Our automation dealers keep asking for a flat pneumatic parallel gripper that opens wide, for picking up trays, lids and cartons up to about 180 mm across. They bolt it to an arm or slide between close-set stations, fit their own jaws, and change seals themselves with ordinary workshop tools. We'd sell about 200 a year. Keep the 20 mm bore of our range.

It needs 50 mm total stroke, both fingers moving together and repeating within 0.2 mm either way, at 60 cycles a minute with up to 0.75 kg. Jaws may reach 40 mm past the top or bottom edge of the fingers, and I want 74 N at each jaw out there at 0.5 MPa. Supply goes up to 0.6 MPa, filtered, with no oil. Sometimes one jaw meets fixed work before the other, and nothing may bend when that happens. It runs indoors behind the machine's guard. Body and fingers must fit a slot 40 mm thick and 85 mm high, locating pins included, and stay under 310 mm long through the whole stroke. Air fittings may stand 30 mm out at the back. Keep it under 1.7 kg.

The machine plate on top has four M6 screws on 76 x 23 mm and two 4 mm locating holes, 6 mm deep and 47 mm apart. Other customers put two M6 cap screws through from the front, 105 mm apart with heads sunk, into a plate behind that is cut away for the air fittings. That front face also needs two 4 mm locating holes 85 mm apart. Jaws use M4 screws in pairs 21 mm apart, one pair near the top of each finger and one near the bottom, 61 mm between pairs. Air comes in two 4 mm tubes, with speed set at the gripper. Dealers add drop-in cylinder switches, which want a T-slot with a 5 mm mouth, 6.5 mm wide inside.

# The design

**What the long jaw does to the fingers**

A part 180 mm wide is wider than any sensible cylinder block here, so the fingers stand outside the ends of the body and the jaws reach past it. The bending moment from those jaws decides most of the design. A jaw 40 mm past the far edge of a 69 mm finger acts 91.5 mm from a shaft set 17.5 mm from the other edge.

At 0.6 MPa one piston gives about 120 N, so the moment is 120 x 91.5 = 11 N m. If one jaw meets fixed work alone, it also gets the other piston's thrust through the synchronising gear, and the moment is 22 N m. I size the load path for 22 N m with the fingers fully open.

**Two shafts in a 40 mm slot**

Two fixed shafts per finger would guide best, but four shafts don't fit. Side by side, a 22 mm cylinder seat and a 12 mm bush with 5, 3 and 4 mm walls need 46 mm of thickness. Stacked, a guide shaft outside each cylinder makes the body 94 mm high.

So there are two 10 mm shafts, 34 mm apart, one above the other. Each is fixed to one finger and slides through the other, which keeps that finger from turning. Each also carries its own piston and rack inside its cylinder.

The body is 140 x 35 x 69 mm. Between the end stops lie a 62 mm rack, 13 mm of piston and magnet holder, and 25 mm of travel: 100 mm. Each end takes 20 mm for its cover. The 34 mm pitch leaves 12 mm between the 22 mm seats, so a 6.6 mm screw hole has 2.7 mm of wall on each side.

**Two pistons, and why the shaft is 10 mm**

One piston gives 0.5 x 235.6 mm² x 0.85 = 100 N. Shared between two jaws that is 50 N each, so one piston is not enough and each finger gets its own. The shaft passes right through, so the area is the same both ways.

The jaw's moment presses the shaft on two bushes 115 mm apart. With friction at 0.2, the jaw keeps 100 / (1 + 2 x 0.2 x 91.5/115) = 76 N. A 12 mm shaft would cut the piston area to 201 mm² and the jaw force to 65 N. An 8 mm shaft would be 2.4 times as flexible. At 10 mm, the 43 mm of shaft from the bush's middle to the open finger already lets the jaw tip give 0.45 mm at 11 N m.

In hardened 420 stainless the plain shaft sees 226 MPa at 22 N m and yields at about 850.

**Keeping the shaft in the other finger**

Finger and opposite shaft part by the full 50 mm. The shaft tip stands 64.5 mm past the gripping face when closed and 14.5 mm when open, which still fills the 8 mm bush. The full-depth spanner flats stop 0.5 mm short of that bush, but their run-out enters its last 0.6 mm. A longer tip would avoid this and use up length.

**Holding a finger on one shaft**

A flat shoulder on a 10 mm shaft with an 8.4 mm hole has 23 mm² of face. A 10 kN nut load would press 430 MPa on it, and aluminium yields near 275. It would also start to open at about 21 N m.

Instead the shaft ends in a 1:5 taper, drawn by an M8 nut into a hardened sleeve with a 20 mm flange. The flange stays shut to 10 kN x (20² + 14.6²)/(8 x 20) = 38 N m. The taper should hold to about 27 N m, an estimate still to be tested.

**Joints inside the cylinder**

The piston rod enters the rack at full diameter, 25 mm deep, so the 20.5 N m there meets no step. The guide rod clamps magnet holder and piston on the rack's other end with 5 kN. That joint is nearer the far bush and sees at most 8.7 N m. Its tightest face, at the holder's hub, sees 7.6 N m and stays shut beyond 9. Both rods are screwed and bonded.

**One pinion between the racks**

An 18-tooth, module 1 pinion stands in the web and meshes with both racks. An even count lets two identical racks sit alike. It carries only the imbalance, at most 141 N x 9 mm = 1.3 N m. Its axle is held by the body at one end and by the pinion cover at the other. Each mesh has 0.1 mm of backlash, which moves the gripping centre by 0.1 mm in all.

**Air ways and seals**

Closing air enters the upper cylinder on its rack side and reaches the lower one through the pinion pocket. Opening air enters behind the lower piston and reaches the upper one through a gallery, a riser and a cross hole, plugged with pressed steel balls.

Every end air way opens into a 22 mm seat. The free piston seal is 20.9 mm, so it passes these edges untouched and a 30° cone leads it into the cylinder. In service it stays 5.9 mm from the pinion's window. Cylinders, seals, bushes and teeth are greased for life, so the air needs no oil.

**Making 200 a year**

The body holds about 0.22 litres of metal: 0.6 kg in aluminium, 1.75 kg in steel, which alone breaks the mass limit. It is 6061-T6, milled from bar, with honed cylinders and hard anodising as the running surface. An extruded profile would save little beyond the outside faces and the switch slot, since every bore needs cutting anyway. Fingers are milled from the same alloy.

Rods, racks, pistons, holders, covers, sleeves and axle are turned from bar, and the pinion is hobbed. The flat retaining plates are laser-cut. Bushes, seals, bumpers, magnets, circlips, washers, nuts, pins, balls, the M5 speed controllers and the valves for the closing air are bought.

**Assembly and seal changes**

Balls and axle go into the body first. Each shaft is built aside and slid in from its free end, so its piston seal never crosses the pinion window. Four covers follow, each under a plate and circlip, then the pinion, its spring washer and its cover. Fingers, pins and controllers come last.

A dealer needs circlip pliers, ordinary pliers, a 9 mm spanner and a torque wrench with a 13 mm socket, since the nuts are sunk in the fingers. First the supply is shut, the held air let off at the hand vent and both tubes pulled off: at 0.6 MPa the pinion cover would fly out with about 200 N when its circlip goes. With the fingers, the pinion and the covers off, a shaft slides out and its piston seal stretches over the piston. An O-ring under the piston would lie behind a bonded joint, and its repair would mean a new shaft assembly. So the piston is bonded to the guide rod's pilot, which leaves no O-ring there to change; the bond's tightness at 0.6 MPa has to be tested.

**Check against the brief**

Every test named below holds up release, among them the tightness of the piston's bond and how long the closing air is held.

- Stroke: met, 50 mm. Bore: met, 20 mm.
- Part width: met; the finger faces open to 201 mm.
- Jaw force: to be tested. The calculation gives 76 N against 74 at full reach, which is a thin margin.
- Payload: met; two jaws at 74 N and friction 0.2 hold 30 N against a weight of 7.4 N.
- One jaw meeting work alone: to be tested, because the taper joint's 27 N m is an estimate. The rods and the clamped joints hold at 22 N m by calculation.
- 60 cycles a minute: 53 mm/s mean takes 0.94 s for both strokes; to be tested with the controllers and the check valve.
- Repeatability of 0.2 mm: backlash takes 0.1 mm in all; the rest is to be tested.
- Envelope: met. 35 mm thick, 74.5 mm high over the pins, 280 mm long closed and 237 open. Controllers stand out 25.3 mm.
- Mass: estimated at 1.5 kg against 1.7; to be weighed.
- Mounting, jaw, tube and switch interfaces: met, as long as the machine's plates end within the body's length, because the fingers run flush with its faces.
- Oil-free air and seal changes: met, since no seal lies behind a bonded joint. The piston's bond is to be tested.
- 200 a year: suits these processes; not costed.

With the controllers alone, grip is lost when the air fails, and the part can fall on a hand reaching in through the open guard. So a pilot-operated check valve for 4 mm tube comes in the box, with a hand vent. The valve goes into the closing tube and takes its pilot air from the opening tube. The vent goes between valve and gripper, clear of the fingers: the held air still presses them shut when the guard is open, so it must be let off, with the supply shut and the part propped, before a hand goes between them. How long the seals hold it has to be tested, and a tube torn off between valve and gripper still drops the part. That stays open: the buyer must say whether a hand can get under a held part, and if it can, a valve with its own vent must sit right at the closing port.

Weak spots: the fingers close to 5.5 mm from the body with full force, so the guard is essential, and the buyer has yet to confirm that it keeps hands out while the supply is on. The switch slot is in the underside and reads only the lower shaft's magnet; the pinion ties the upper finger to it.

design.py (build123d, millimetres) builds the pieces and their assembly, and ends with product, the parts list, where each made piece names the folder of its shop programs. Its other words: bodies: what moves as one, the first standing still; joins: how the copies of a body hold; joints: a tree, each at 0 in the pose drawn; flexible: thin and springy; stops: copies that meet at the end of a range; couples: gears, screws, belts and cables; order: each copy with the way it comes from, and how far; show: about six seconds of the product at work; stands: false if it is held, hung or bolted down; mounted: what a wall, door or bench holds; yearly: how many are made in a year; spec: the ratings, loads, sizes and flows of such a product; drives: what moves each axis; tools: tool points with their payload.

FILE: design.py
"""Flat wide-opening pneumatic parallel gripper: 20 mm bore, 50 mm total stroke, drawn closed.

Two like shafts lie one above the other. Each carries a piston and a rack, is nutted to one finger and slides through the other.
Both shafts stay in both fingers over the whole stroke, so each keeps the other's finger from turning.
One pinion between the racks keeps the fingers symmetric. Jaws may reach 40 mm beyond the fingers, at up to 0.6 MPa.
It works behind the machine's guard: the fingers close toward the body with full force.
"""
import math

from build123d import *


# Body and stroke
BODY_L, BODY_T, BODY_H = 140, 35, 69
ROD_PITCH = 34
BORE_D = 20
STROKE = 25  # of each finger. A finger and the other shaft part by twice this, which brings the spanner flats to the finger's bush
EDGE = 0.3  # edge break
ROOT = 0.3  # radius in a ground corner
PLAY = 0.03  # running and locating fits, taken off the shaft
COAT = 0.025  # hard anodising; it closes a bore by its own thickness
SEAL_LEAD, LEAD_ANGLE = 0.4, 30  # cone that leads a seal into its bore
CARBIDE, HSS = 140, 118  # drill points
MID = BODY_H / 2
ROD_LEVELS = (MID + ROD_PITCH / 2, MID - ROD_PITCH / 2)

# Threads: major diameter, pitch, tap drill
M4, M5, M6, M8 = (4, 0.7, 3.3), (5, 0.8, 4.2), (6, 1, 5), (8, 1.25, 6.8)

# Mounting faces
MOUNT_PITCH = (76, 23)  # 4 x M6 in the top
MOUNT_THREAD, MOUNT_DRILL = 9, 10.6
DOWEL_D, DOWEL_L, DOWEL_LEAD = 4, 10, 0.6  # ISO 8734
DOWEL_PITCH, DOWEL_PROUD = 47, 5.5
PRESS = 0.03  # interference of the pins and the axle
BOLT_PITCH, BOLT_SEAT_D = 105, 11  # for ISO 4762 M6 cap screws
BOLT_D, BOLT_SEAT_DEPTH = 6.6, 6.5
LOCATOR_PITCH = 85
LOCATOR_DEPTH = 4
REAM_STOCK, REAM_ROOM = 0.2, 0.7  # a reamed hole is drilled so much smaller and deeper
SLOT_L, SLOT_DEPTH, SLOT_MOUTH, SLOT_W, SLOT_H, SLOT_END_D = 110, 4.5, 5, 6.5, 3, 8  # T-slot for drop-in cylinder switches

# Circlips DIN 472: bore, groove diameter, groove width, bore left beyond it, thickness, lug, back, gap
CLIP = dict(bore=24, groove=25.2, slot=1.3, land=1.8, t=1.2, lug=4.4, back=2.6, gap=5.2)
CLIP_HOLE = 2  # for the pliers
CLIP_MOUTH = 0.6  # chamfer that leads the circlip in

# Rod covers. Their seats are wider than the free piston seal, and every air way opens into a seat, so the seal meets no edge on its way in.
SEAT_D, PISTON_SEAT_DEPTH, RACK_SEAT_DEPTH = 22, 26, 20  # at the piston's end and the rack's end of a cylinder
CONE_D = 21.8  # mouth of the cone that squeezes the piston seal into the cylinder
COVER_L, COVER_NOSE_D, COVER_NOSE_L = 15, 17.5, 2.5  # the pilot is 11.3 long and has the bush within it
COVER_PLAY = 0.06  # before coating, which takes half of it
FLANGE_T, FLANGE_PLAY, COVER_FLOAT = 1.2, 0.2, 0.1  # the float lets the circlip seat
CORD, GLAND_DEPTH, GLAND_W, STRETCH = 1.5, 1.2, 2, 0.1  # O-rings and their grooves
PLATE_T, PLATE_BORE = 1, 11.8
BUSH_D, BUSH_L = 12, 8  # drawn as fitted: a wrapped bush is sold oversize for its H7 seat
BUMPER_D, BUMPER_BORE, BUMPER_T = 15, 11, 2
BUMPER_SEAT, BUMPER_MOUTH = 1, 14.5  # a dovetail whose lip bites into the bumper
ROD_SEAL_D, ROD_SEAL_H, LIP_PRESS = 14, 3.2, 0.15
ROD_SEAL_POCKET, BUSH_STOP, ROD_WAY_D = 3.5, 1, 10.6  # the wall between seal and bush, and its bore
END_CLIP_AT = BODY_L / 2 - CLIP["land"] - CLIP["t"]
COVER_AT = END_CLIP_AT - PLATE_T - COVER_L
END_SEAT_DEPTH = CLIP["land"] + CLIP["t"] + PLATE_T + FLANGE_T + COVER_FLOAT
STOP_AT = COVER_AT + BUMPER_SEAT - BUMPER_T  # the bumper's face
BUSH_END = COVER_L - ROD_SEAL_POCKET - BUSH_STOP

# Fingers. The nut draws the rod's taper into a hard sleeve with 10 kN, and clamps the finger on the sleeve's flange.
# Taper and flange stay shut to 27 and 38 N m. A jaw asks 11 N m, or 22 if it meets held work alone and gets both pistons.
FINGER_T, FINGER_GAP = 17.5, 5.5
JAW_PITCH = (61, 21)  # M4 for the attachments
TAPER, TAPER_L = 1 / 5, 7.5  # DIN 254, on the diameter
BARREL_D, RIM_D, RIM_T = 14, 20, 2  # the taper sleeve and its flange
NUT_SEAT_D, NUT_SEAT_DEPTH = 20, 9.5
CONICAL_D, CONICAL_BORE, CONICAL_T = 18, 8.4, 2  # DIN 6796, 2.6 high when free
NUT_AF, NUT_HEX_H, NUT_H = 13, 6, 7.3
FINGER_AT = BODY_L / 2 + FINGER_GAP

# Shafts
ROD_D = 10  # the stock size of bush and seal
TIP_AT = 140
TIP_LEAD = 1.5
FLAT_AF, FLAT_L, FLAT_RUN_OUT = 9, 6, 1.5  # the flats rise to the round on this radius
FLAT_TURNS = (-90, 60)  # the flats stand wherever the threads stop
# The piston rod enters the rack at its full diameter, so the jaw's moment meets no step. The guide rod's joint lies near the far bush and gets under 0.4 of it.
PLUG_L, PLUG_THREAD = 25, 8
SPIGOT_D, SPIGOT_IN_RACK, SPIGOT_THREAD = 7, 7, 7
STUD_L = 17.8
RELIEF_W, RELIEF_DEPTH, THREAD_LEAD = 2, 0.7, 0.7  # the relief's depth is in pitches
SOCKET_AF, SOCKET_DEPTH, SOCKET_DRILL = 4, 4, 5.5
PISTON_D, PISTON_L = 19.7, 5.5  # the shaft holds it off the wall, and bows 0.08 at most
SEAL_GROOVE_D, SEAL_GROOVE_W, SEAL_GROOVE_AT = 14, 2.4, 1.7
PISTON_SEAL_D, PISTON_SEAL_W = 20.9, 2  # free size
HOLDER_D, HOLDER_L = 14.5, 7.5
MAGNET_D, MAGNET_BORE, MAGNET_T, MAGNET_PLAY = 14, 10, 3, 0.15
HOLDER_HUB_D, HOLDER_FLANGE = MAGNET_BORE - MAGNET_PLAY, HOLDER_L - MAGNET_T - MAGNET_PLAY
SPIGOT_PILOT_L = HOLDER_L + PISTON_L + SPIGOT_IN_RACK
SPIGOT_L = SPIGOT_PILOT_L + RELIEF_W + SPIGOT_THREAD
PLUG_END_L = RELIEF_W + PLUG_THREAD
TAPER_END_D = ROD_D - PLAY - TAPER * TAPER_L
PISTON_AT = STOP_AT - HOLDER_L - PISTON_L
PLUG_AT = STROKE - STOP_AT + PLUG_L
PISTON_ROD_L = FINGER_AT + PLUG_AT
GUIDE_ROD_L = TIP_AT - STOP_AT

# Racks and pinion
MODULE, TEETH, PRESSURE_ANGLE, BACKLASH = 1, 18, 20, 0.1  # an even count lets two like racks stand alike
PINION_W, AXLE_D = 8, 8
RACK_D, RACK_GAPS = 19.6, 13
RACK_PILOT, RACK_THREAD = SPIGOT_IN_RACK + 0.5, 11  # the guide rod's pilot, and the thread behind each pilot
AXLE_FOOT, COLLAR_D, COLLAR_T, JOURNAL_L = 6, 12, 2, 13
AXLE_RELIEF_D, AXLE_RELIEF_W = 7, 1.2
WAVE_D, WAVE_BORE, WAVE_T, WAVE_FREE, WAVE_H = 14, 8.2, 0.15, 1.08, 0.6  # gives 25 N at its fitted height
POCKET_D, CAP_PILOT_L, CAP_HOLE = 21, 5.5, 5
STUB_D, STUB_H, STUB_NECK_D, STUB_NECK_W = 9, 2.7, 6, 1.5  # pliers pull the pinion cover out by this
PITCH_R = MODULE * TEETH / 2
TOOTH_PITCH = math.pi * MODULE
RACK_LINE = ROD_PITCH / 2 - PITCH_R  # pitch line from the shaft's axis
RACK_L = PISTON_AT + STOP_AT - STROKE
RACK_AT = PISTON_AT - RACK_L / 2
TEETH_AT = STROKE / 2 - RACK_AT  # the middle gap, from the rack's middle
POCKET_FLOOR = -PINION_W / 2 - COLLAR_T
PINION_CLIP_AT = BODY_T / 2 - CLIP["land"] - CLIP["t"]
CAP_AT = PINION_W / 2 + WAVE_H
CAP_L = PINION_CLIP_AT - CAP_AT
CAP_BOSS = CAP_L - FLANGE_T - CAP_PILOT_L
CAP_SEAT_DEPTH = CLIP["land"] + CLIP["t"] + FLANGE_T + COVER_FLOAT

# Air. The upper port closes: upper rack side, pinion pocket, lower rack side.
# The lower port opens: behind the lower piston, then gallery, riser and cross hole to behind the upper piston.
CLOSE_PORT = (-53, 61.5)  # M5 x 0.8, at x and z in the back
OPEN_PORT = (-50, 7.5)
PORT_THREAD, PORT_DEPTH = 6, 13  # ISO 16030 M5 port for a fitting's 4 mm stud; the depth takes in the tap's lead
GALLERY_D, GALLERY_Y, GALLERY_Z, GALLERY_DEPTH = 5.2, 10.5, 5, 71  # drilled from both ends
RISER_D, RISER_X, RISER_Y, RISER_DEPTH = 3.3, 46, 13.2, 45.5
CROSS_Z, CROSS_DEPTH = 44, 13
LARGE_BALL, SMALL_BALL, BALL_PRESS = 5.5, 3.5, 0.04  # balls pressed into reamed seats plug the drillings, metal on metal
LARGE_SEAT_DEPTH = 9  # the large balls seal beyond the circlip grooves, where the wall is thick

# Speed controller, from the port's face outward. Its elbow swivels and its knob sets a needle; both are drawn fixed
VALVE_THREAD_L, VALVE_WAY_D, VALVE_STEM_D, VALVE_BEAD = 3, 2, 7, 0.4
GASKET_D, GASKET_T, GASKET_FREE = 8, 0.5, 0.6
VALVE_D, VALVE_AF, VALVE_HEX_H, VALVE_HEX_TURN, VALVE_STUD_H = 10, 9.5, 9.2, 10, 11.7
ELBOW_TOP, ELBOW_AT, ELBOW_TURN = 19.3, 15.5, 23
NECK_D, SOCKET_D, SOCKET_FROM, SOCKET_TO, SOCKET_BLEND = 6.4, 8.7, 6.2, 17.6, 1
TUBE_D, SLEEVE_D, BUTTON_D, BUTTON_T, BUTTON_END = 4, 5.6, 8, 1.5, 21.4
KNOB_D, KNOB_H, KNOB_TURN, RIB_D, RIB_W, RIBS = 9.4, 6, 25, 10.6, 1.3, 6
NOTCH_W, NOTCH_H, NOTCH_FLOOR = 1.6, 0.8, 4.2  # at the foot of each rib

UP = (Align.CENTER, Align.CENTER, Align.MIN)
DOWN = (Align.CENTER, Align.CENTER, Align.MAX)


def tan(degrees):
    return math.tan(math.radians(degrees))


def rounds(part, d):
    """The circular edges of that diameter, lowest first."""
    return part.edges().filter_by(GeomType.CIRCLE).filter_by(lambda e: abs(2 * e.radius - d) < 1e-3).sort_by(Axis.Z)


def mouths(normal, *points):
    return Locations(*[Plane(point, z_dir=normal) for point in points])


def hole(*steps, mouth=EDGE, point=None):
    """The room of a hole that runs down from z = 0 in steps of (diameter, depth), with a chamfered mouth and a drill's point."""
    outline, top = [(0, 0), (steps[0][0] / 2 + mouth, 0)], mouth
    for d, depth in steps:
        outline += [(d / 2, -top), (d / 2, -depth)]
        top = depth
    outline.append((0, -top - (d / 2 / tan(point / 2) if point else 0)))
    with BuildPart() as room:
        with BuildSketch(Plane.XZ):
            Polygon(*dict.fromkeys(outline), align=None)
        revolve(axis=Axis.Z)
    return room.part


def reamed(d, depth):
    return hole((d, depth), (round(d - REAM_STOCK, 1), depth + REAM_ROOM), point=CARBIDE)


def tapped(thread, thread_depth, drill_depth, mouth=0):
    return hole((thread[0], thread_depth), (thread[2], drill_depth), mouth=mouth, point=CARBIDE)


def plugged(ball, seat_depth, d, depth):
    return hole((ball - BALL_PRESS, seat_depth), (d, depth), mouth=0, point=HSS)


def cover_seat(seat_depth, d, depth):
    """The room for a flanged cover: circlip groove, flange seat, lead-in and the bore that centres it."""
    r, groove = CLIP["bore"] / 2, CLIP["groove"] / 2
    with BuildPart() as room:
        with BuildSketch(Plane.XZ):
            Polygon((0, 0), (r + CLIP_MOUTH, 0), (r, -CLIP_MOUTH), (r, -CLIP["land"]), (groove, -CLIP["land"]), (groove, -CLIP["land"] - CLIP["slot"]), (r, -CLIP["land"] - CLIP["slot"]),
                    (r, -seat_depth), (d / 2 + SEAL_LEAD, -seat_depth), (d / 2, -seat_depth - SEAL_LEAD / tan(LEAD_ANGLE)), (d / 2, -depth), (0, -depth), align=None)
        revolve(axis=Axis.Z)
    return room.part


def make_body():
    end, side = BODY_L / 2, BODY_T / 2
    with BuildPart() as body:
        Box(BODY_L, BODY_T, BODY_H, align=UP)
        chamfer(body.edges(), EDGE)
        # cylinders
        with mouths((1, 0, 0), *[(0, 0, z) for z in ROD_LEVELS]):
            Cylinder(BORE_D / 2, BODY_L, mode=Mode.SUBTRACT)
        # from both ends: cover seats, the cones that lead from them into the cylinders, and the gallery
        for way in (1, -1):
            for z, depth in zip(ROD_LEVELS[::way], (PISTON_SEAT_DEPTH, RACK_SEAT_DEPTH)):
                with mouths((way, 0, 0), (way * end, 0, z)):
                    add(cover_seat(END_SEAT_DEPTH, SEAT_D, depth), mode=Mode.SUBTRACT)
                    with Locations((0, 0, -depth)):
                        Cone(BORE_D / 2, CONE_D / 2, (CONE_D - BORE_D) / 2 / tan(LEAD_ANGLE), align=DOWN, mode=Mode.SUBTRACT)
            with mouths((way, 0, 0), (way * end, GALLERY_Y, GALLERY_Z)):
                add(plugged(LARGE_BALL, LARGE_SEAT_DEPTH, GALLERY_D, GALLERY_DEPTH), mode=Mode.SUBTRACT)
        # top: mounting threads and dowel holes
        with Locations((0, 0, BODY_H)):
            with GridLocations(*MOUNT_PITCH, 2, 2):
                add(tapped(M6, MOUNT_THREAD, MOUNT_DRILL, EDGE / 2), mode=Mode.SUBTRACT)
            with GridLocations(DOWEL_PITCH, 0, 2, 1):
                add(reamed(DOWEL_D - PRESS, DOWEL_L - DOWEL_PROUD), mode=Mode.SUBTRACT)
        # front: bolt holes and locating holes
        with mouths((0, -1, 0), *[(way * BOLT_PITCH / 2, -side, MID) for way in (1, -1)]):
            add(hole((BOLT_SEAT_D, BOLT_SEAT_DEPTH), (BOLT_D, BODY_T)), mode=Mode.SUBTRACT)
        with mouths((0, -1, 0), *[(way * LOCATOR_PITCH / 2, -side, MID) for way in (1, -1)]):
            add(reamed(DOWEL_D, LOCATOR_DEPTH), mode=Mode.SUBTRACT)
        # back: pinion pocket, axle seat and ports
        with mouths((0, 1, 0), (0, side, MID)):
            add(cover_seat(CAP_SEAT_DEPTH, POCKET_D, side - POCKET_FLOOR), mode=Mode.SUBTRACT)
        with mouths((0, 1, 0), (0, POCKET_FLOOR, MID)):
            add(reamed(AXLE_D, AXLE_FOOT + EDGE), mode=Mode.SUBTRACT)
        with mouths((0, 1, 0), *[(x, side, z) for x, z in (CLOSE_PORT, OPEN_PORT)]):
            add(tapped(M5, PORT_THREAD, PORT_DEPTH), mode=Mode.SUBTRACT)
        # riser and cross hole
        with mouths((0, 0, -1), (RISER_X, RISER_Y, 0)):
            add(plugged(SMALL_BALL, SMALL_BALL, RISER_D, RISER_DEPTH), mode=Mode.SUBTRACT)
        with mouths((0, 1, 0), (RISER_X, side, CROSS_Z)):
            add(plugged(SMALL_BALL, SMALL_BALL, RISER_D, CROSS_DEPTH), mode=Mode.SUBTRACT)
        # underside: switch slot
        with BuildSketch():
            Rectangle(SLOT_L, SLOT_MOUTH)
            with GridLocations(SLOT_L, 0, 2, 1):
                Circle(SLOT_END_D / 2)
        extrude(amount=SLOT_DEPTH, mode=Mode.SUBTRACT)
        with Locations((0, 0, SLOT_DEPTH)):
            Box(SLOT_L, SLOT_W, SLOT_H, align=DOWN, mode=Mode.SUBTRACT)
    return body.part


def make_finger():
    """The gripping face is z = 0. Its own shaft is nutted at -x; the other shaft slides through at +x."""
    with BuildPart() as finger:
        Box(BODY_H, BODY_T, FINGER_T, align=DOWN)
        chamfer(finger.edges(), EDGE)
        with Locations((-ROD_PITCH / 2, 0, 0)):
            add(hole((RIM_D + FLANGE_PLAY, RIM_T)), mode=Mode.SUBTRACT)
            with Locations((0, 0, -RIM_T)):
                add(hole((BARREL_D, FINGER_T)), mode=Mode.SUBTRACT)
        with mouths((0, 0, -1), (-ROD_PITCH / 2, 0, -FINGER_T)):
            add(hole((NUT_SEAT_D, NUT_SEAT_DEPTH)), mode=Mode.SUBTRACT)
        with Locations((ROD_PITCH / 2, 0, 0)):
            add(hole((BUSH_D, BUSH_L), (ROD_WAY_D, FINGER_T)), mode=Mode.SUBTRACT)
        with GridLocations(*JAW_PITCH, 2, 2):
            Hole(M4[0] / 2)
    return finger.part


def relief_d(thread):
    return thread[0] - 2 * RELIEF_DEPTH * thread[1]


def threaded_end(thread, start, length):
    """Half outline of a thread that runs from start out to a rod's end."""
    r = thread[0] / 2
    return [(r, start), (r, length - THREAD_LEAD), (r - THREAD_LEAD, length), (0, length)]


def make_piston_rod():
    """The shoulder that seats in the rack is z = 0; the taper and stud for the finger point down."""
    r = (ROD_D - PLAY) / 2
    with BuildPart() as rod:
        with BuildSketch(Plane.XZ):
            stud = [(x, -PISTON_ROD_L - z) for x, z in reversed([(r, 0), (TAPER_END_D / 2, TAPER_L), *threaded_end(M8, TAPER_L, STUD_L)])]
            Polygon(*stud, (r, -EDGE), (r - EDGE, 0), *threaded_end(M6, 0, PLUG_END_L), align=None)
            with Locations((relief_d(M6) / 2, RELIEF_W / 2), (relief_d(M8) / 2, -PISTON_ROD_L - TAPER_L - RELIEF_W / 2)):
                SlotOverall(ROD_D, RELIEF_W, align=(Align.MIN, Align.CENTER), mode=Mode.SUBTRACT)  # round thread reliefs
        revolve(axis=Axis.Z)
        # hexagon socket for the key that screws it into the rack
        with mouths((0, 0, -1), (0, 0, -PISTON_ROD_L - STUD_L)):
            add(hole((SOCKET_AF, SOCKET_DRILL), mouth=0, point=CARBIDE), mode=Mode.SUBTRACT)
        with BuildSketch(Plane.XY.offset(-PISTON_ROD_L - STUD_L)):
            RegularPolygon(SOCKET_AF / 2, 6, major_radius=False)
        extrude(amount=SOCKET_DEPTH, mode=Mode.SUBTRACT)
    return rod.part


def make_guide_rod():
    """The shoulder on the magnet holder is z = 0; the free end points up."""
    r, pilot = (ROD_D - PLAY) / 2, (SPIGOT_D - PLAY) / 2
    with BuildPart() as rod:
        with BuildSketch(Plane.XZ) as half:
            spigot = [(pilot, 0), (pilot, SPIGOT_PILOT_L - EDGE), *threaded_end(M6, SPIGOT_PILOT_L - EDGE + pilot - M6[0] / 2, SPIGOT_L)]
            Polygon(*[(x, -z) for x, z in reversed(spigot)], (r, 0), (r, GUIDE_ROD_L - TIP_LEAD), (r - TIP_LEAD * tan(LEAD_ANGLE), GUIDE_ROD_L), (0, GUIDE_ROD_L), align=None)
            fillet(half.vertices().sort_by_distance((0, 0, 0))[0], ROOT)
            with Locations((relief_d(M6) / 2, -SPIGOT_PILOT_L - RELIEF_W / 2)):
                SlotOverall(ROD_D, RELIEF_W, align=(Align.MIN, Align.CENTER), mode=Mode.SUBTRACT)  # round thread relief
        revolve(axis=Axis.Z)
        with BuildSketch(Plane.XZ):  # spanner flats
            with Locations((0, GUIDE_ROD_L)):
                with GridLocations(FLAT_AF + ROD_D, 0, 2, 1):
                    RectangleRounded(ROD_D, 2 * (FLAT_L + FLAT_RUN_OUT), FLAT_RUN_OUT)
        extrude(amount=ROD_D, both=True, mode=Mode.SUBTRACT)
    return rod.part


def make_rack():
    """Centred on the origin; the teeth face +x, the piston rod enters from below and the guide rod from above."""
    with BuildPart() as rack:
        Cylinder(RACK_D / 2, RACK_L)
        chamfer(rounds(rack, RACK_D), EDGE)
        Hole(M6[2] / 2)
        for way, d, depth in ((-1, ROD_D, PLUG_L), (1, SPIGOT_D, RACK_PILOT)):
            with mouths((0, 0, way), (0, 0, way * RACK_L / 2)):
                add(hole((d, depth), (M6[0], depth + RACK_THREAD)), mode=Mode.SUBTRACT)
        with BuildSketch(Plane.XZ):
            with Locations((RACK_LINE + MODULE, 0)):
                Rectangle(RACK_D, RACK_L, align=(Align.MIN, Align.CENTER))  # the flat that the teeth stand in
            with Locations((0, TEETH_AT)):
                with GridLocations(0, TOOTH_PITCH, 1, RACK_GAPS):
                    flank = [(RACK_LINE + h, TOOTH_PITCH / 4 + h * tan(PRESSURE_ANGLE)) for h in (1.25 * MODULE, -1.25 * MODULE)]
                    Polygon(*flank, *[(x, -z) for x, z in reversed(flank)], align=None)
        extrude(amount=RACK_D / 2, both=True, mode=Mode.SUBTRACT)
    return rack.part


def make_piston():
    with BuildPart() as piston:
        Cylinder(PISTON_D / 2, PISTON_L, align=UP)
        Hole(SPIGOT_D / 2)
        chamfer(rounds(piston, PISTON_D) + rounds(piston, SPIGOT_D), EDGE)
        with BuildSketch(Plane.XZ):
            with Locations((SEAL_GROOVE_D / 2, SEAL_GROOVE_AT)):
                Rectangle(PISTON_D, SEAL_GROOVE_W, align=(Align.MIN, Align.MIN))
        revolve(axis=Axis.Z, mode=Mode.SUBTRACT)
    return piston.part


def make_magnet_holder():
    """The face that meets the bumper is z = 0; the hub bears on the piston."""
    with BuildPart() as holder:
        Cylinder(HOLDER_D / 2, HOLDER_FLANGE, align=UP)
        Cylinder(HOLDER_HUB_D / 2, HOLDER_L, align=UP)
        Hole(SPIGOT_D / 2)
        chamfer([rounds(holder, HOLDER_D)[0], rounds(holder, SPIGOT_D)[0]], EDGE)
    return holder.part


def gland_at(start, length):
    """The middle of a cover's O-ring groove: halfway along the part of its pilot that lies in the true bore."""
    return (start + length - FLANGE_T - COVER_FLOAT - SEAL_LEAD / tan(LEAD_ANGLE)) / 2


def cover_rim(d, start, length):
    """Half outline of a cover's outside, from the start of its pilot: lead-in, O-ring groove, flange."""
    pilot, gland, flange, under = (d - COVER_PLAY) / 2, d / 2 - GLAND_DEPTH, (CLIP["bore"] - FLANGE_PLAY) / 2, length - FLANGE_T
    groove = gland_at(start, length) - GLAND_W / 2
    return [(pilot - EDGE, start), (pilot, start + EDGE), (pilot, groove), (gland, groove), (gland, groove + GLAND_W), (pilot, groove + GLAND_W), (pilot, under), (flange, under), (flange, length)]


def make_rod_cover():
    """The face toward the piston is z = 0. The air passes round its nose."""
    with BuildPart() as cover:
        with BuildSketch(Plane.XZ):
            Polygon((0, 0), (COVER_NOSE_D / 2, 0), (COVER_NOSE_D / 2, COVER_NOSE_L), *cover_rim(SEAT_D, COVER_NOSE_L, COVER_L), (0, COVER_L), align=None)
        revolve(axis=Axis.Z)
        Cone(BUMPER_MOUTH / 2, BUMPER_D / 2, BUMPER_SEAT, align=UP, mode=Mode.SUBTRACT)
        with mouths((0, 0, -1), (0, 0, BUMPER_SEAT)):
            add(hole((BUSH_D, BUSH_END - BUMPER_SEAT), (ROD_WAY_D, COVER_L)), mode=Mode.SUBTRACT)
        with Locations((0, 0, COVER_L)):
            add(hole((ROD_SEAL_D, ROD_SEAL_POCKET)), mode=Mode.SUBTRACT)
    return cover.part


def make_retaining_plate():
    with BuildPart() as plate:
        with BuildSketch():
            Circle((CLIP["bore"] - FLANGE_PLAY) / 2)
            Circle(PLATE_BORE / 2, mode=Mode.SUBTRACT)
        extrude(amount=PLATE_T)
    return plate.part


def make_taper_sleeve():
    """The flange's outer face is z = 0, flush with the finger's gripping face; the taper narrows downward."""
    with BuildPart() as sleeve:
        Cylinder(RIM_D / 2, RIM_T, align=DOWN)
        Cylinder((BARREL_D - PLAY) / 2, TAPER_L, align=DOWN)
        Cone(TAPER_END_D / 2, (ROD_D - PLAY) / 2, TAPER_L, align=DOWN, mode=Mode.SUBTRACT)
        chamfer([rounds(sleeve, BARREL_D - PLAY)[0], rounds(sleeve, RIM_D)[-1], rounds(sleeve, ROD_D - PLAY)[-1]], EDGE)
        fillet(rounds(sleeve, BARREL_D - PLAY)[-1], ROOT)
    return sleeve.part


def make_pinion():
    """Centred on the origin, with a tooth on +x."""
    base, root, tip = PITCH_R * math.cos(math.radians(PRESSURE_ANGLE)), PITCH_R - 1.25 * MODULE, PITCH_R + MODULE
    involute = lambda r: math.tan(math.acos(base / r)) - math.acos(base / r)
    half = (TOOTH_PITCH / 2 - BACKLASH) / (2 * PITCH_R) + involute(PITCH_R)
    radii = [base + (tip - base) * (k / 6) ** 2 for k in range(7)]
    flank = [(r * math.cos(half - involute(r)), r * math.sin(half - involute(r))) for r in radii]
    with BuildSketch() as tooth:
        with BuildLine():
            Line((0, 0), flank[0])
            Spline(*flank)
            ThreePointArc(flank[-1], (tip, 0), (flank[-1][0], -flank[-1][1]))
            Spline(*[(x, -y) for x, y in flank])
            Line((0, 0), (flank[0][0], -flank[0][1]))
        make_face()
    with BuildPart() as pinion:
        with BuildSketch() as wheel:
            Circle(root)
            with PolarLocations(0, TEETH):
                add(tooth.sketch)
            fillet(wheel.vertices().filter_by(lambda v: abs(math.hypot(v.X, v.Y) - root) < 1e-3 and abs(v.Y) > 1e-3), 0.3 * MODULE)
        extrude(amount=PINION_W / 2, both=True)
        with BuildSketch(Plane.XZ):  # chamfered tips lead the teeth into the racks
            Polygon((tip - 2 * EDGE, PINION_W / 2 + EDGE), (tip + EDGE, PINION_W / 2 - 2 * EDGE), (tip + EDGE, PINION_W / 2 + EDGE), align=None)
            mirror(about=Plane.XZ)
        revolve(axis=Axis.Z, mode=Mode.SUBTRACT)
        Hole(AXLE_D / 2)
        chamfer(rounds(pinion, AXLE_D), EDGE)
    return pinion.part


def make_pinion_axle():
    """The collar stands on z = 0, the pocket's floor."""
    with BuildPart() as axle:
        Cylinder((AXLE_D + PRESS) / 2, AXLE_FOOT, align=DOWN)
        Cylinder(COLLAR_D / 2, COLLAR_T, align=UP)
        Cylinder((AXLE_D - PLAY) / 2, COLLAR_T + JOURNAL_L, align=UP)
        chamfer([rounds(axle, AXLE_D + PRESS)[0], rounds(axle, AXLE_D - PLAY)[-1]], EDGE)
        with BuildSketch(Plane.XZ):
            with Locations(*[(AXLE_RELIEF_D / 2, z) for z in (-AXLE_RELIEF_W / 2, COLLAR_T + AXLE_RELIEF_W / 2)]):
                SlotOverall(COLLAR_D, AXLE_RELIEF_W, align=(Align.MIN, Align.CENTER))  # run-out for the grinding wheel
        revolve(axis=Axis.Z, mode=Mode.SUBTRACT)
    return axle.part


def make_pinion_cover():
    """The boss that bears on the wave washer is z = 0."""
    with BuildPart() as cover:
        with BuildSketch(Plane.XZ):
            Polygon((0, 0), (WAVE_D / 2, 0), (WAVE_D / 2, CAP_BOSS), *cover_rim(POCKET_D, CAP_BOSS, CAP_L), (0, CAP_L), align=None)
        revolve(axis=Axis.Z)
        with mouths((0, 0, -1), (0, 0, 0)):
            add(reamed(AXLE_D, CAP_HOLE), mode=Mode.SUBTRACT)
        with Locations((0, 0, CAP_L)):
            Cylinder(STUB_NECK_D / 2, STUB_NECK_W, align=UP)
        with Locations((0, 0, CAP_L + STUB_NECK_W)):
            Cylinder(STUB_D / 2, STUB_H - STUB_NECK_W, align=UP)
        chamfer(rounds(cover, STUB_D)[-1], EDGE)
    return cover.part


# Bought pieces


def make_circlip():
    outer = CLIP["groove"] / 2
    reach, across = outer - CLIP["lug"] + CLIP_HOLE, CLIP["gap"] / 2 + CLIP_HOLE
    turn = math.asin(across / reach)
    with BuildPart() as ring:
        with BuildSketch() as flat:
            Circle(outer + CLIP["back"])
            with Locations((0, -0.2 * CLIP["back"])):
                Circle(outer - 0.8 * CLIP["back"], mode=Mode.SUBTRACT)  # the ring thins towards its lugs
            with Locations(Location((0, 0, 0), (0, 0, math.degrees(turn)))):
                with Locations((-CLIP["gap"] / 4, -outer)):
                    Rectangle(2 * CLIP_HOLE + CLIP["gap"] / 2, 2 * CLIP["lug"])
            mirror(about=Plane.YZ)
            Circle(outer, mode=Mode.INTERSECT)
            Rectangle(CLIP["gap"], 2 * outer, align=(Align.CENTER, Align.MAX), mode=Mode.SUBTRACT)
            fillet(flat.vertices(), 0.2 * CLIP["back"])
            with Locations(*[(side * across, -reach * math.cos(turn)) for side in (-1, 1)]):
                Circle(CLIP_HOLE / 2, mode=Mode.SUBTRACT)
        extrude(amount=CLIP["t"])
    return ring.part


def make_end_circlip():
    return make_circlip()


def make_pinion_circlip():
    return make_circlip()


def make_ring(d, bore, height):
    with BuildPart() as ring:
        Cylinder(d / 2, height, align=UP)
        Hole(bore / 2)
    return ring.part


def make_bumper():
    """In its free size."""
    return make_ring(BUMPER_D, BUMPER_BORE, BUMPER_T)


def make_magnet():
    return make_ring(MAGNET_D, MAGNET_BORE, MAGNET_T)


def make_conical_washer():
    """Drawn flat; it bears on the finger with its rim, and the nut leaves it nearly so."""
    return make_ring(CONICAL_D, CONICAL_BORE, CONICAL_T)


def make_bush():
    with BuildPart() as bush:
        Cylinder(BUSH_D / 2, BUSH_L, align=UP)
        Hole(ROD_D / 2)
        chamfer(rounds(bush, BUSH_D) + rounds(bush, ROD_D), EDGE)
    return bush.part


def make_o_ring(bore, cord):
    with BuildPart() as ring:
        Torus((bore + cord) / 2, cord / 2)
    return ring.part


def make_cover_o_ring():
    return make_o_ring(SEAT_D - 2 * GLAND_DEPTH - STRETCH, CORD)


def make_pinion_o_ring():
    return make_o_ring(POCKET_D - 2 * GLAND_DEPTH - STRETCH, CORD)


def make_piston_seal():
    """Double-acting, in its free size, about z = 0."""
    with BuildPart() as seal:
        with BuildSketch(Plane.XZ):
            with Locations(((PISTON_SEAL_D + SEAL_GROOVE_D) / 4, 0)):
                SlotOverall((PISTON_SEAL_D - SEAL_GROOVE_D) / 2, PISTON_SEAL_W)
        revolve(axis=Axis.Z)
    return seal.part


def make_rod_seal():
    """A U-cup with a dust lip, in its free size. The heel is z = 0, and the cup opens down to the pressure."""
    r, w, h = ROD_D / 2, (ROD_SEAL_D - ROD_D) / 2, ROD_SEAL_H
    with BuildPart() as seal:
        with BuildSketch(Plane.XZ):
            Polygon((r + 0.5 * w, -0.5 * h), (r + 0.25 * w, -h), (r + 0.05 * w, -h), (r - LIP_PRESS, -0.8 * h), (r + 0.05 * w, -0.2 * h), (r + 0.05 * w, 0), (r - LIP_PRESS / 2, PLATE_T), (r + 0.15 * w, PLATE_T),
                    (r + 0.35 * w, 0), (r + w, 0), (r + w, -0.2 * h), (r + w + LIP_PRESS, -0.8 * h), (r + 0.95 * w, -h), (r + 0.75 * w, -h), align=None)
        revolve(axis=Axis.Z)
    return seal.part


def make_wave_washer():
    """In its free height."""
    wave = (WAVE_FREE - WAVE_T) / 2
    turns = [math.radians(10 * i) for i in range(36)]
    rims = [Edge.make_spline([(d / 2 * math.cos(a), d / 2 * math.sin(a), wave + wave * math.cos(3 * a)) for a in turns], periodic=True) for d in (WAVE_BORE, WAVE_D)]
    with BuildPart() as washer:
        extrude(Face.make_surface_from_curves(*rims), amount=WAVE_T, dir=(0, 0, 1))
    return washer.part


def make_lock_nut():
    with BuildPart() as nut:
        with BuildSketch():
            RegularPolygon(NUT_AF / 2, 6, major_radius=False)
        extrude(amount=NUT_HEX_H)
        Cylinder(NUT_AF / 2 - EDGE, NUT_H, align=UP)
        fillet(rounds(nut, NUT_AF - 2 * EDGE)[-1], 2 * EDGE)
        Hole(M8[0] / 2)
        chamfer(rounds(nut, M8[0]), EDGE)
    return nut.part


def make_dowel_pin():
    """The lead end is z = 0."""
    with BuildPart() as pin:
        with Locations((0, 0, DOWEL_LEAD)):
            Cylinder(DOWEL_D / 2, DOWEL_L - DOWEL_LEAD, align=UP)
        fillet(pin.edges().sort_by(Axis.Z)[-1], 0.1 * DOWEL_D)
        Cone(DOWEL_D / 2 - DOWEL_LEAD * tan(15), DOWEL_D / 2, DOWEL_LEAD, align=UP)
    return pin.part


def make_ball(d):
    with BuildPart() as ball:
        Sphere(d / 2)
    return ball.part


def make_large_ball():
    return make_ball(LARGE_BALL)


def make_small_ball():
    return make_ball(SMALL_BALL)


# The parts of the speed controller share one origin, on the port's face; the tube comes from +x.
TUBE_AXIS = Plane((0, 0, ELBOW_AT), x_dir=(0, 1, 0), z_dir=(1, 0, 0))


def make_controller_stud():
    with BuildPart() as stud:
        with Locations((0, 0, GASKET_T)):
            Cylinder(VALVE_D / 2 + EDGE, VALVE_STUD_H - GASKET_T, align=UP)
        with BuildSketch():
            Circle(VALVE_D)
            RegularPolygon(VALVE_AF / 2, 6, major_radius=False, rotation=VALVE_HEX_TURN, mode=Mode.SUBTRACT)
        extrude(amount=VALVE_HEX_H, mode=Mode.SUBTRACT)
        with Locations((0, 0, ELBOW_TOP + KNOB_H / 2)):
            Cylinder(VALVE_STEM_D / 2, ELBOW_TOP, align=DOWN)
            Cylinder(VALVE_STEM_D / 2 + VALVE_BEAD, KNOB_H / 4, align=DOWN)  # the knob snaps over this
        with Locations((0, 0, GASKET_T)):
            Cylinder(M5[0] / 2, VALVE_THREAD_L + GASKET_T, align=DOWN)
        chamfer(rounds(stud, M5[0])[0], M5[1] / 2)
        with Locations((0, 0, ELBOW_AT + VALVE_WAY_D)):
            Cylinder(VALVE_WAY_D / 2 + EDGE, ELBOW_TOP + VALVE_THREAD_L, align=DOWN, mode=Mode.SUBTRACT)
        with Locations(TUBE_AXIS):
            Cylinder(VALVE_WAY_D / 2, VALVE_D, align=UP, mode=Mode.SUBTRACT)
    return stud.part


def make_controller_gasket():
    return make_ring(GASKET_D, M5[0], GASKET_FREE)


def make_controller_elbow():
    with BuildPart() as elbow:
        with Locations(TUBE_AXIS.offset(SOCKET_FROM)):
            Cylinder(SOCKET_D / 2, SOCKET_TO - SOCKET_FROM, align=UP)
        inner, outer = elbow.edges().filter_by(GeomType.CIRCLE).sort_by(Axis.X)
        chamfer(inner, SOCKET_BLEND)
        fillet(outer, 2 * EDGE)
        with Locations(TUBE_AXIS):
            Cylinder(NECK_D / 2, SOCKET_TO, align=UP)
        with Locations((0, 0, VALVE_STUD_H)):
            Cylinder(VALVE_D / 2, ELBOW_TOP - VALVE_STUD_H, align=UP)
        Hole(VALVE_STEM_D / 2)
        with Locations(TUBE_AXIS.offset(SOCKET_TO)):
            add(hole((SLEEVE_D, TUBE_D), (TUBE_D, SOCKET_TO - SOCKET_FROM), (VALVE_WAY_D, SOCKET_TO), mouth=0), mode=Mode.SUBTRACT)
    return elbow.part


def make_controller_button():
    with BuildPart() as button:
        with Locations(TUBE_AXIS.offset(BUTTON_END)):
            Cylinder(BUTTON_D / 2, BUTTON_T, align=DOWN)
            fillet(button.edges().filter_by(GeomType.CIRCLE), EDGE)
            Cylinder(SLEEVE_D / 2, BUTTON_END - SOCKET_TO + TUBE_D / 2, align=DOWN)
            Hole(TUBE_D / 2)
    return button.part


def make_controller_knob():
    with BuildPart() as knob:
        with BuildSketch(Plane.XY.offset(ELBOW_TOP)):
            Circle(KNOB_D / 2)
            with PolarLocations(0, RIBS, KNOB_TURN):
                RectangleRounded(RIB_D / 2, RIB_W, EDGE, align=(Align.MIN, Align.CENTER))
        extrude(amount=KNOB_H)
        with BuildSketch(Plane.XY.offset(ELBOW_TOP)):
            with PolarLocations(NOTCH_FLOOR, RIBS, KNOB_TURN):
                Rectangle(RIB_D, NOTCH_W, align=(Align.MIN, Align.CENTER))
        extrude(amount=NOTCH_H, mode=Mode.SUBTRACT)
        with Locations((0, 0, ELBOW_TOP + KNOB_H / 2)):
            Cylinder(VALVE_STEM_D / 2, KNOB_H, align=DOWN, mode=Mode.SUBTRACT)
            Cylinder(VALVE_STEM_D / 2 + VALVE_BEAD, KNOB_H / 4, align=DOWN, mode=Mode.SUBTRACT)
    return knob.part

# Frames. Along a shaft, z runs from its finger to its free end, x points to the pinion and y to the back.
SHAFTS = [Plane((0, 0, level), x_dir=(0, 0, -way), z_dir=(way, 0, 0)).location for level, way in zip(ROD_LEVELS, (1, -1))]
BORE_ENDS = [shaft * turn for shaft in SHAFTS for turn in (Rot(0, 0, 0), Rot(0, 180, 0))]
FINGERS = [shaft * Pos(0, 0, -FINGER_AT) for shaft in SHAFTS]
PINION_AXIS = Plane((0, 0, MID), x_dir=(0, 0, 1), z_dir=(0, 1, 0)).location
PORTS = [Plane((x, BODY_T / 2, z), x_dir=(-1, 0, 0), z_dir=(0, 1, 0)).location * Rot(0, 0, turn) for (x, z), turn in ((CLOSE_PORT, -ELBOW_TURN), (OPEN_PORT, 180))]
PINION_TURN = math.degrees((RACK_AT + TEETH_AT) % TOOTH_PITCH / PITCH_R)
NUT_SEAT = NUT_SEAT_DEPTH - FINGER_T

if __name__ == "__main__":
    body, finger, piston_rod, guide_rod, rack, piston = make_body(), make_finger(), make_piston_rod(), make_guide_rod(), make_rack(), make_piston()
    magnet_holder, rod_cover, retaining_plate, taper_sleeve = make_magnet_holder(), make_rod_cover(), make_retaining_plate(), make_taper_sleeve()
    pinion, pinion_axle, pinion_cover, wave_washer, pinion_circlip = make_pinion(), make_pinion_axle(), make_pinion_cover(), make_wave_washer(), make_pinion_circlip()
    end_circlip, bumper, magnet, conical_washer, bush, lock_nut = make_end_circlip(), make_bumper(), make_magnet(), make_conical_washer(), make_bush(), make_lock_nut()
    cover_o_ring, pinion_o_ring, piston_seal, rod_seal = make_cover_o_ring(), make_pinion_o_ring(), make_piston_seal(), make_rod_seal()
    dowel_pin, large_ball, small_ball = make_dowel_pin(), make_large_ball(), make_small_ball()
    controller_stud, controller_elbow, controller_button, controller_knob = make_controller_stud(), make_controller_elbow(), make_controller_button(), make_controller_knob()
    controller_gasket = make_controller_gasket()
    assembly = Compound(children=[
        Location((0, 0, 0)) * body,  # Body-1
        *[Pos(way * DOWEL_PITCH / 2, 0, BODY_H + DOWEL_PROUD - DOWEL_L) * dowel_pin for way in (-1, 1)],  # Dowel pin
        *[Pos(way * ((BODY_L + LARGE_BALL) / 2 - LARGE_SEAT_DEPTH), GALLERY_Y, GALLERY_Z) * large_ball for way in (-1, 1)],  # Large ball
        Pos(RISER_X, RISER_Y, SMALL_BALL / 2) * small_ball,  # Small ball-1
        Pos(RISER_X, (BODY_T - SMALL_BALL) / 2, CROSS_Z) * small_ball,  # Small ball-2
        *[end * Pos(0, 0, COVER_AT) * rod_cover for end in BORE_ENDS],  # Rod cover
        *[end * Pos(0, 0, STOP_AT) * bumper for end in BORE_ENDS],  # Bumper
        *[end * Pos(0, 0, COVER_AT + BUSH_END - BUSH_L) * bush for end in BORE_ENDS],  # Bush
        *[end * Pos(0, 0, COVER_AT + gland_at(COVER_NOSE_L, COVER_L)) * cover_o_ring for end in BORE_ENDS],  # Cover O-ring
        *[end * Pos(0, 0, COVER_AT + COVER_L) * rod_seal for end in BORE_ENDS],  # Rod seal
        *[end * Pos(0, 0, COVER_AT + COVER_L) * retaining_plate for end in BORE_ENDS],  # Retaining plate
        *[end * Pos(0, 0, END_CLIP_AT) * end_circlip for end in BORE_ENDS],  # End circlip
        *[shaft * Pos(0, 0, RACK_AT) * rack for shaft in SHAFTS],  # Rack
        *[shaft * Pos(0, 0, PLUG_AT) * piston_rod for shaft in SHAFTS],  # Piston rod
        *[shaft * Location((0, 0, STOP_AT), (180, 0, 0)) * magnet_holder for shaft in SHAFTS],  # Magnet holder
        *[shaft * Pos(0, 0, STOP_AT - HOLDER_FLANGE - MAGNET_T) * magnet for shaft in SHAFTS],  # Magnet
        *[shaft * Pos(0, 0, PISTON_AT) * piston for shaft in SHAFTS],  # Piston
        *[shaft * Pos(0, 0, PISTON_AT + SEAL_GROOVE_AT + SEAL_GROOVE_W / 2) * piston_seal for shaft in SHAFTS],  # Piston seal
        *[shaft * Location((0, 0, STOP_AT), (0, 0, turn)) * guide_rod for shaft, turn in zip(SHAFTS, FLAT_TURNS)],  # Guide rod
        *[face * Pos(ROD_PITCH / 2, 0, 0) * finger for face in FINGERS],  # Finger
        *[face * Pos(ROD_PITCH, 0, -BUSH_L) * bush for face in FINGERS],  # Bush
        *[face * taper_sleeve for face in FINGERS],  # Taper sleeve
        *[face * Pos(0, 0, NUT_SEAT - CONICAL_T) * conical_washer for face in FINGERS],  # Conical washer
        *[face * Location((0, 0, NUT_SEAT - CONICAL_T), (180, 0, 0)) * lock_nut for face in FINGERS],  # Lock nut
        PINION_AXIS * Pos(0, 0, POCKET_FLOOR) * pinion_axle,  # Pinion axle-1
        PINION_AXIS * Rot(0, 0, PINION_TURN) * pinion,  # Pinion-1
        PINION_AXIS * Pos(0, 0, (PINION_W + WAVE_H - WAVE_FREE) / 2) * wave_washer,  # Wave washer-1
        PINION_AXIS * Pos(0, 0, CAP_AT) * pinion_cover,  # Pinion cover-1
        PINION_AXIS * Pos(0, 0, CAP_AT + gland_at(CAP_BOSS, CAP_L)) * pinion_o_ring,  # Pinion O-ring-1
        PINION_AXIS * Pos(0, 0, PINION_CLIP_AT) * pinion_circlip,  # Pinion circlip-1
        *[port * controller_stud for port in PORTS],  # Controller stud
        *[port * controller_gasket for port in PORTS],  # Controller gasket
        *[port * controller_elbow for port in PORTS],  # Controller elbow
        *[port * controller_button for port in PORTS],  # Controller button
        *[port * controller_knob for port in PORTS],  # Controller knob
    ])

ANODISED, POLISHED, CONTROLLER = "#d4d7da anodised aluminium", "polished stainless steel", "elbow speed controller M5, 4 mm tube, meter-out, push-lock, 10 bar"
PISTON_AREA = math.pi / 4 * (BORE_D ** 2 - ROD_D ** 2)
EFFICIENCY = 0.85  # seals and bushes take the rest
THRUST, PEAK_THRUST = (round(mpa * PISTON_AREA * EFFICIENCY) for mpa in (0.5, 0.6))
SPEED = 53  # mm/s mean, set at the controllers: 60 cycles a minute
GRIP, GRIP_OUT = 74, 40  # N at each jaw at 0.5 MPa, and mm beyond the finger
BACK, LEFT, RIGHT = [0, 1, 0], [-1, 0, 0], [1, 0, 0]


def thread(male, size, start, end):
    return {"male": male, "d": size[0], "pitch": size[1], "from": [0, 0, start], "to": [0, 0, end]}


def moving_with(n):
    """The copies that move with finger n."""
    names = ("Finger", "Rack", "Piston rod", "Guide rod", "Piston", "Piston seal", "Magnet holder", "Magnet", "Taper sleeve", "Conical washer", "Lock nut")
    return [f"{name}-{n}" for name in names] + [f"Bush-{n + 4}"]


def put(copy, way, travel):
    return {"put": [copy], "from": way, "travel": travel}


def against(way):
    return [-v for v in way]


def shaft_steps(n, free):
    """Builds shaft n aside and slides it in from its free end, so that the piston seal never crosses the pinion's window."""
    fixed = against(free)
    return [{"group": f"holder {n}", "steps": [{"put": [f"Magnet holder-{n}"]}, put(f"Magnet-{n}", fixed, 10)]},
            {"group": f"piston {n}", "steps": [{"put": [f"Piston-{n}"]}, put(f"Piston seal-{n}", free, 10)]},
            {"group": f"shaft {n}", "steps": [{"put": [f"Rack-{n}"]}, put(f"Piston rod-{n}", fixed, 40), put(f"@piston {n}", free, 10), put(f"@holder {n}", free, 10), put(f"Guide rod-{n}", free, 35)]},
            put(f"@shaft {n}", free, 170)]


def cover_steps(n, out):
    return [{"group": f"cover {n}", "steps": [{"put": [f"Rod cover-{n}"]}, put(f"Bush-{n}", against(out), 15), put(f"Bumper-{n}", against(out), 10), put(f"Rod seal-{n}", out, 10), put(f"Cover O-ring-{n}", against(out), 15)]},
            put(f"@cover {n}", out, 95), put(f"Retaining plate-{n}", out, 80), put(f"End circlip-{n}", out, 80)]


def finger_steps(n, out):
    return [{"group": f"finger {n}", "steps": [{"put": [f"Finger-{n}"]}, put(f"Bush-{n + 4}", against(out), 15), put(f"Taper sleeve-{n}", against(out), 15)]},
            put(f"@finger {n}", out, 70), put(f"Conical washer-{n}", out, 15), put(f"Lock nut-{n}", out, 15)]


product = {
    "name": "Flat wide-opening pneumatic parallel gripper, 20 mm bore",
    "yearly": 200,
    "pieces": {
        "Body": {"folder": "body", "material": "aluminium 6061-T6", "finish": ANODISED},
        "Finger": {"folder": "finger", "material": "aluminium 6061-T6", "finish": ANODISED},
        "Piston rod": {"folder": "piston_rod", "material": "stainless steel 420", "finish": POLISHED,
                       "threads": [thread(True, M6, RELIEF_W, PLUG_END_L), thread(True, M8, -PISTON_ROD_L - TAPER_L - RELIEF_W, -PISTON_ROD_L - STUD_L)]},
        "Guide rod": {"folder": "guide_rod", "material": "stainless steel 420", "finish": POLISHED, "threads": [thread(True, M6, -SPIGOT_PILOT_L - RELIEF_W, -SPIGOT_L)]},
        "Rack": {"folder": "rack", "material": "stainless steel 303", "finish": "stainless steel",
                 "threads": [thread(False, M6, way * (RACK_L / 2 - depth), way * (RACK_L / 2 - depth - RACK_THREAD)) for way, depth in ((-1, PLUG_L), (1, RACK_PILOT))]},
        "Piston": {"folder": "piston", "material": "brass C360", "finish": "brass"},
        "Magnet holder": {"folder": "magnet_holder", "material": "brass C360", "finish": "brass"},
        "Rod cover": {"folder": "rod_cover", "material": "aluminium 6061-T6", "finish": "aluminium"},
        "Retaining plate": {"folder": "retaining_plate", "material": "steel DC01", "finish": "nickel"},
        "Taper sleeve": {"folder": "taper_sleeve", "material": "stainless steel 420", "finish": "stainless steel"},
        "Pinion": {"folder": "pinion", "material": "steel C45", "finish": "dark steel"},
        "Pinion axle": {"folder": "pinion_axle", "material": "stainless steel 420", "finish": "stainless steel"},
        "Pinion cover": {"folder": "pinion_cover", "material": "steel C45", "finish": "nickel"},
        "Bush": {"bought": "wrapped bush 10 x 12 x 8, steel-backed oil-impregnated polyacetal", "material": "mild steel strip with polyacetal lining", "finish": "tin-plated steel", "grams": 2},
        "Bumper": {"bought": "urethane washer 15 x 11 x 2, 90 shore A", "material": "polyurethane rubber", "finish": "#c8a050 rubber", "grams": 0.2},
        "Rod seal": {"bought": "pneumatic rod seal with dust lip 10 x 14 x 3.2, NBR, 10 bar", "material": "rubber NBR", "finish": "black rubber", "grams": 0.25},
        "Piston seal": {"bought": "pneumatic piston seal 20 x 14 x 2, double-acting, NBR, 10 bar", "material": "rubber NBR", "finish": "black rubber", "grams": 0.4},
        "Cover O-ring": {"bought": "ORING 19.5x1.5", "material": "rubber NBR"},
        "Pinion O-ring": {"bought": "ORING 18.5x1.5", "material": "rubber NBR"},
        "Magnet": {"bought": "ring magnet 14 x 10 x 3, magnetised along, neodymium", "material": "neodymium", "finish": "nickel", "grams": 1.7},
        "End circlip": {"bought": "bore circlip DIN 472 24 x 1.2, groove 25.2 x 1.3", "material": "spring steel", "finish": "blackened spring steel", "grams": 1.4, "flexible": True},
        "Pinion circlip": {"bought": "bore circlip DIN 472 24 x 1.2, groove 25.2 x 1.3", "material": "spring steel", "finish": "blackened spring steel", "grams": 1.4, "flexible": True},
        "Wave washer": {"bought": "wave spring washer 8 x 14 x 0.15, for 8 mm shaft, 25 N", "material": "spring steel", "finish": "blackened spring steel", "grams": 0.12, "flexible": True},
        "Conical washer": {"bought": "conical spring washer DIN 6796 8.4 x 18 x 2", "material": "spring steel", "finish": "nickel", "grams": 3.1},
        "Lock nut": {"bought": "all-metal self-locking nut M8, 13 across flats, 7.3 high, class 8", "material": "steel", "finish": "zinc steel", "grams": 4.8, "threads": [thread(False, M8, 0, NUT_H)]},
        "Dowel pin": {"bought": "hardened dowel pin 4 m6 x 10, steel, ISO 8734", "material": "hardened steel, 60 HRC", "finish": "bright steel", "grams": 1},
        "Large ball": {"bought": "BALL 5.5"},
        "Small ball": {"bought": "BALL 3.5"},
        "Controller stud": {"bought": CONTROLLER, "material": "brass", "finish": "nickel", "grams": 5, "threads": [thread(True, M5, 0, -VALVE_THREAD_L)]},
        "Controller gasket": {"bought": CONTROLLER, "material": "rubber NBR", "finish": "black rubber", "grams": 0.1},
        "Controller elbow": {"bought": CONTROLLER, "material": "PBT", "finish": "white plastic", "grams": 1.2},
        "Controller button": {"bought": CONTROLLER, "material": "POM", "finish": "#d8d8d4 plastic", "grams": 0.1},
        "Controller knob": {"bought": CONTROLLER, "material": "POM", "finish": "#cfcdc8 plastic", "grams": 0.5},
    },
    "bodies": {"body": ["Body-1"], "left finger": moving_with(1), "right finger": moving_with(2), "pinion": ["Pinion-1"]},
    "joins": [
        *[[f"{name}-{n}", "Body-1", "press"] for name in ("Dowel pin", "Large ball", "Small ball") for n in (1, 2)],
        *[[f"{name}-{n}", f"Rod cover-{n}", "press"] for name in ("Bush", "Bumper") for n in (1, 2, 3, 4)],
        *[[f"Bush-{n + 4}", f"Finger-{n}", "press"] for n in (1, 2)],
        ["Pinion axle-1", "Body-1", "press"],
        *[[f"{rod} rod-{n}", f"Rack-{n}", "glue"] for rod in ("Piston", "Guide") for n in (1, 2)],  # anaerobic retaining compound on pilot and thread
        *[[f"Piston-{n}", f"Guide rod-{n}", "glue"] for n in (1, 2)],  # the same compound seals the piston's bore
        *[[f"Controller button-{n}", f"Controller elbow-{n}", "snap"] for n in (1, 2)],
    ],
    "joints": [
        {"name": "left finger", "type": "slide", "on": "body", "moves": "left finger", "at": [0, 0, ROD_LEVELS[0]], "axis": LEFT, "range": [0, STROKE]},
        {"name": "pinion", "type": "hinge", "on": "body", "moves": "pinion", "at": [0, 0, MID], "axis": against(BACK)},
        {"name": "right finger", "type": "slide", "on": "body", "moves": "right finger", "at": [0, 0, ROD_LEVELS[1]], "axis": RIGHT, "range": [0, STROKE]},
    ],
    "couples": [
        {"follows": "pinion", "drive": "left finger", "ratio": math.degrees(1 / PITCH_R), "between": ["Pinion-1", "Rack-1"]},
        {"follows": "right finger", "drive": "pinion", "ratio": math.radians(PITCH_R), "between": ["Rack-2", "Pinion-1"]},
    ],
    "stops": [
        {"joint": "left finger", "at": 0, "between": ["Magnet holder-1", "Bumper-1"]},
        {"joint": "left finger", "at": STROKE, "between": ["Rack-1", "Bumper-2"]},
        {"joint": "right finger", "at": 0, "between": ["Magnet holder-2", "Bumper-3"]},
        {"joint": "right finger", "at": STROKE, "between": ["Rack-2", "Bumper-4"]},
    ],
    # Supply: filtered air at 0.1 to 0.6 MPa from a 5/2 valve, through the two speed controllers. There is no electric part.
    # The closing tube also has a pilot-operated check valve, and a hand vent between it and the gripper. Both come in the box.
    # Each piston is rated at 0.5 MPa and peaks at 0.6. The pinion ties the two to one motion.
    "drives": [{"joint": joint, "by": ["Body-1", f"Piston-{n}"], "rated": THRUST, "peak": PEAK_THRUST, "speed": SPEED} for n, joint in ((1, "left finger"), (2, "right finger"))],
    "tools": [{"on": "Finger-1", "at": [-FINGER_AT, 0, MID + JAW_PITCH[0] / 2], "payload_kg": 0.75}],
    "stands": False, "mounted": ["Body-1"],  # at work the body is bolted to an arm or a slide
    # Cylinders, seals, bushes, teeth and axle are greased for life with No. 2 lithium grease, so the air needs no oil.
    # Each rod takes 6 N m (5 kN) in the rack; the guide rod's shoulder then stays shut to 9.8 N m. The shafts go in with their teeth toward the pinion's pocket.
    # The lock nuts take 18 N m, with the fingers closed; a spanner on the flats holds the shaft until its oiled taper bites.
    "order": [
        {"put": ["Body-1"]},
        put("Large ball-1", LEFT, 15), put("Large ball-2", RIGHT, 15), put("Small ball-1", [0, 0, -1], 10), put("Small ball-2", BACK, 10),
        put("Pinion axle-1", BACK, 35),
        *shaft_steps(1, RIGHT), *shaft_steps(2, LEFT),
        *cover_steps(1, RIGHT), *cover_steps(2, LEFT), *cover_steps(3, LEFT), *cover_steps(4, RIGHT),
        put("Pinion-1", BACK, 25), put("Wave washer-1", BACK, 20),
        {"group": "pinion cover", "steps": [{"put": ["Pinion cover-1"]}, put("Pinion O-ring-1", against(BACK), 10)]},
        put("@pinion cover", BACK, 15), put("Pinion circlip-1", BACK, 10),
        *finger_steps(1, LEFT), *finger_steps(2, RIGHT),
        {"put": ["Dowel pin-1", "Dowel pin-2"], "from": [0, 0, 1], "travel": 10},
        *[{"put": [f"Controller {part}-{n}" for part in ("stud", "gasket", "elbow", "button", "knob")], "from": BACK, "travel": 10} for n in (1, 2)],
    ],
    "show": [
        {"move": {"left finger": STROKE}, "seconds": 1.5},
        {"move": {"left finger": 0}, "seconds": 1.5},
        {"move": {"left finger": STROKE}, "seconds": 1.5},
        {"move": {"left finger": 0}, "seconds": 1.5},
    ],
    "spec": {
        "size": [2 * TIP_AT, None, BODY_H + DOWEL_PROUD],
        "grams": 1495,
        "mates": [["Body-1", "M6"], ["Finger-1", "M4"]],
        "work": [{"drive": "left finger", "by": "fluid", "out": "right finger", "travel": STROKE, "newtons": GRIP, "rated": THRUST}],
        # a jaw that meets held work alone gets the thrust of both pistons
        "loads": [{"in": "Body-1", "bar": 6}, *[{"on": f"Finger-{n}", "newtons": 2 * PEAK_THRUST, "way": way, "at": [way[0] * FINGER_AT, 0, z]} for n, way, z in ((1, LEFT, -GRIP_OUT), (2, RIGHT, BODY_H + GRIP_OUT))]],
        "flows": [{"of": "air", "bar": 6, "in": list((port * Pos(SOCKET_TO, 0, ELBOW_AT)).position), "out": [COVER_AT + COVER_NOSE_L / 2, (SEAT_D + COVER_NOSE_D) / 4, level], "bore": 1.2} for port, level in zip(PORTS, reversed(ROD_LEVELS))],
    },
}
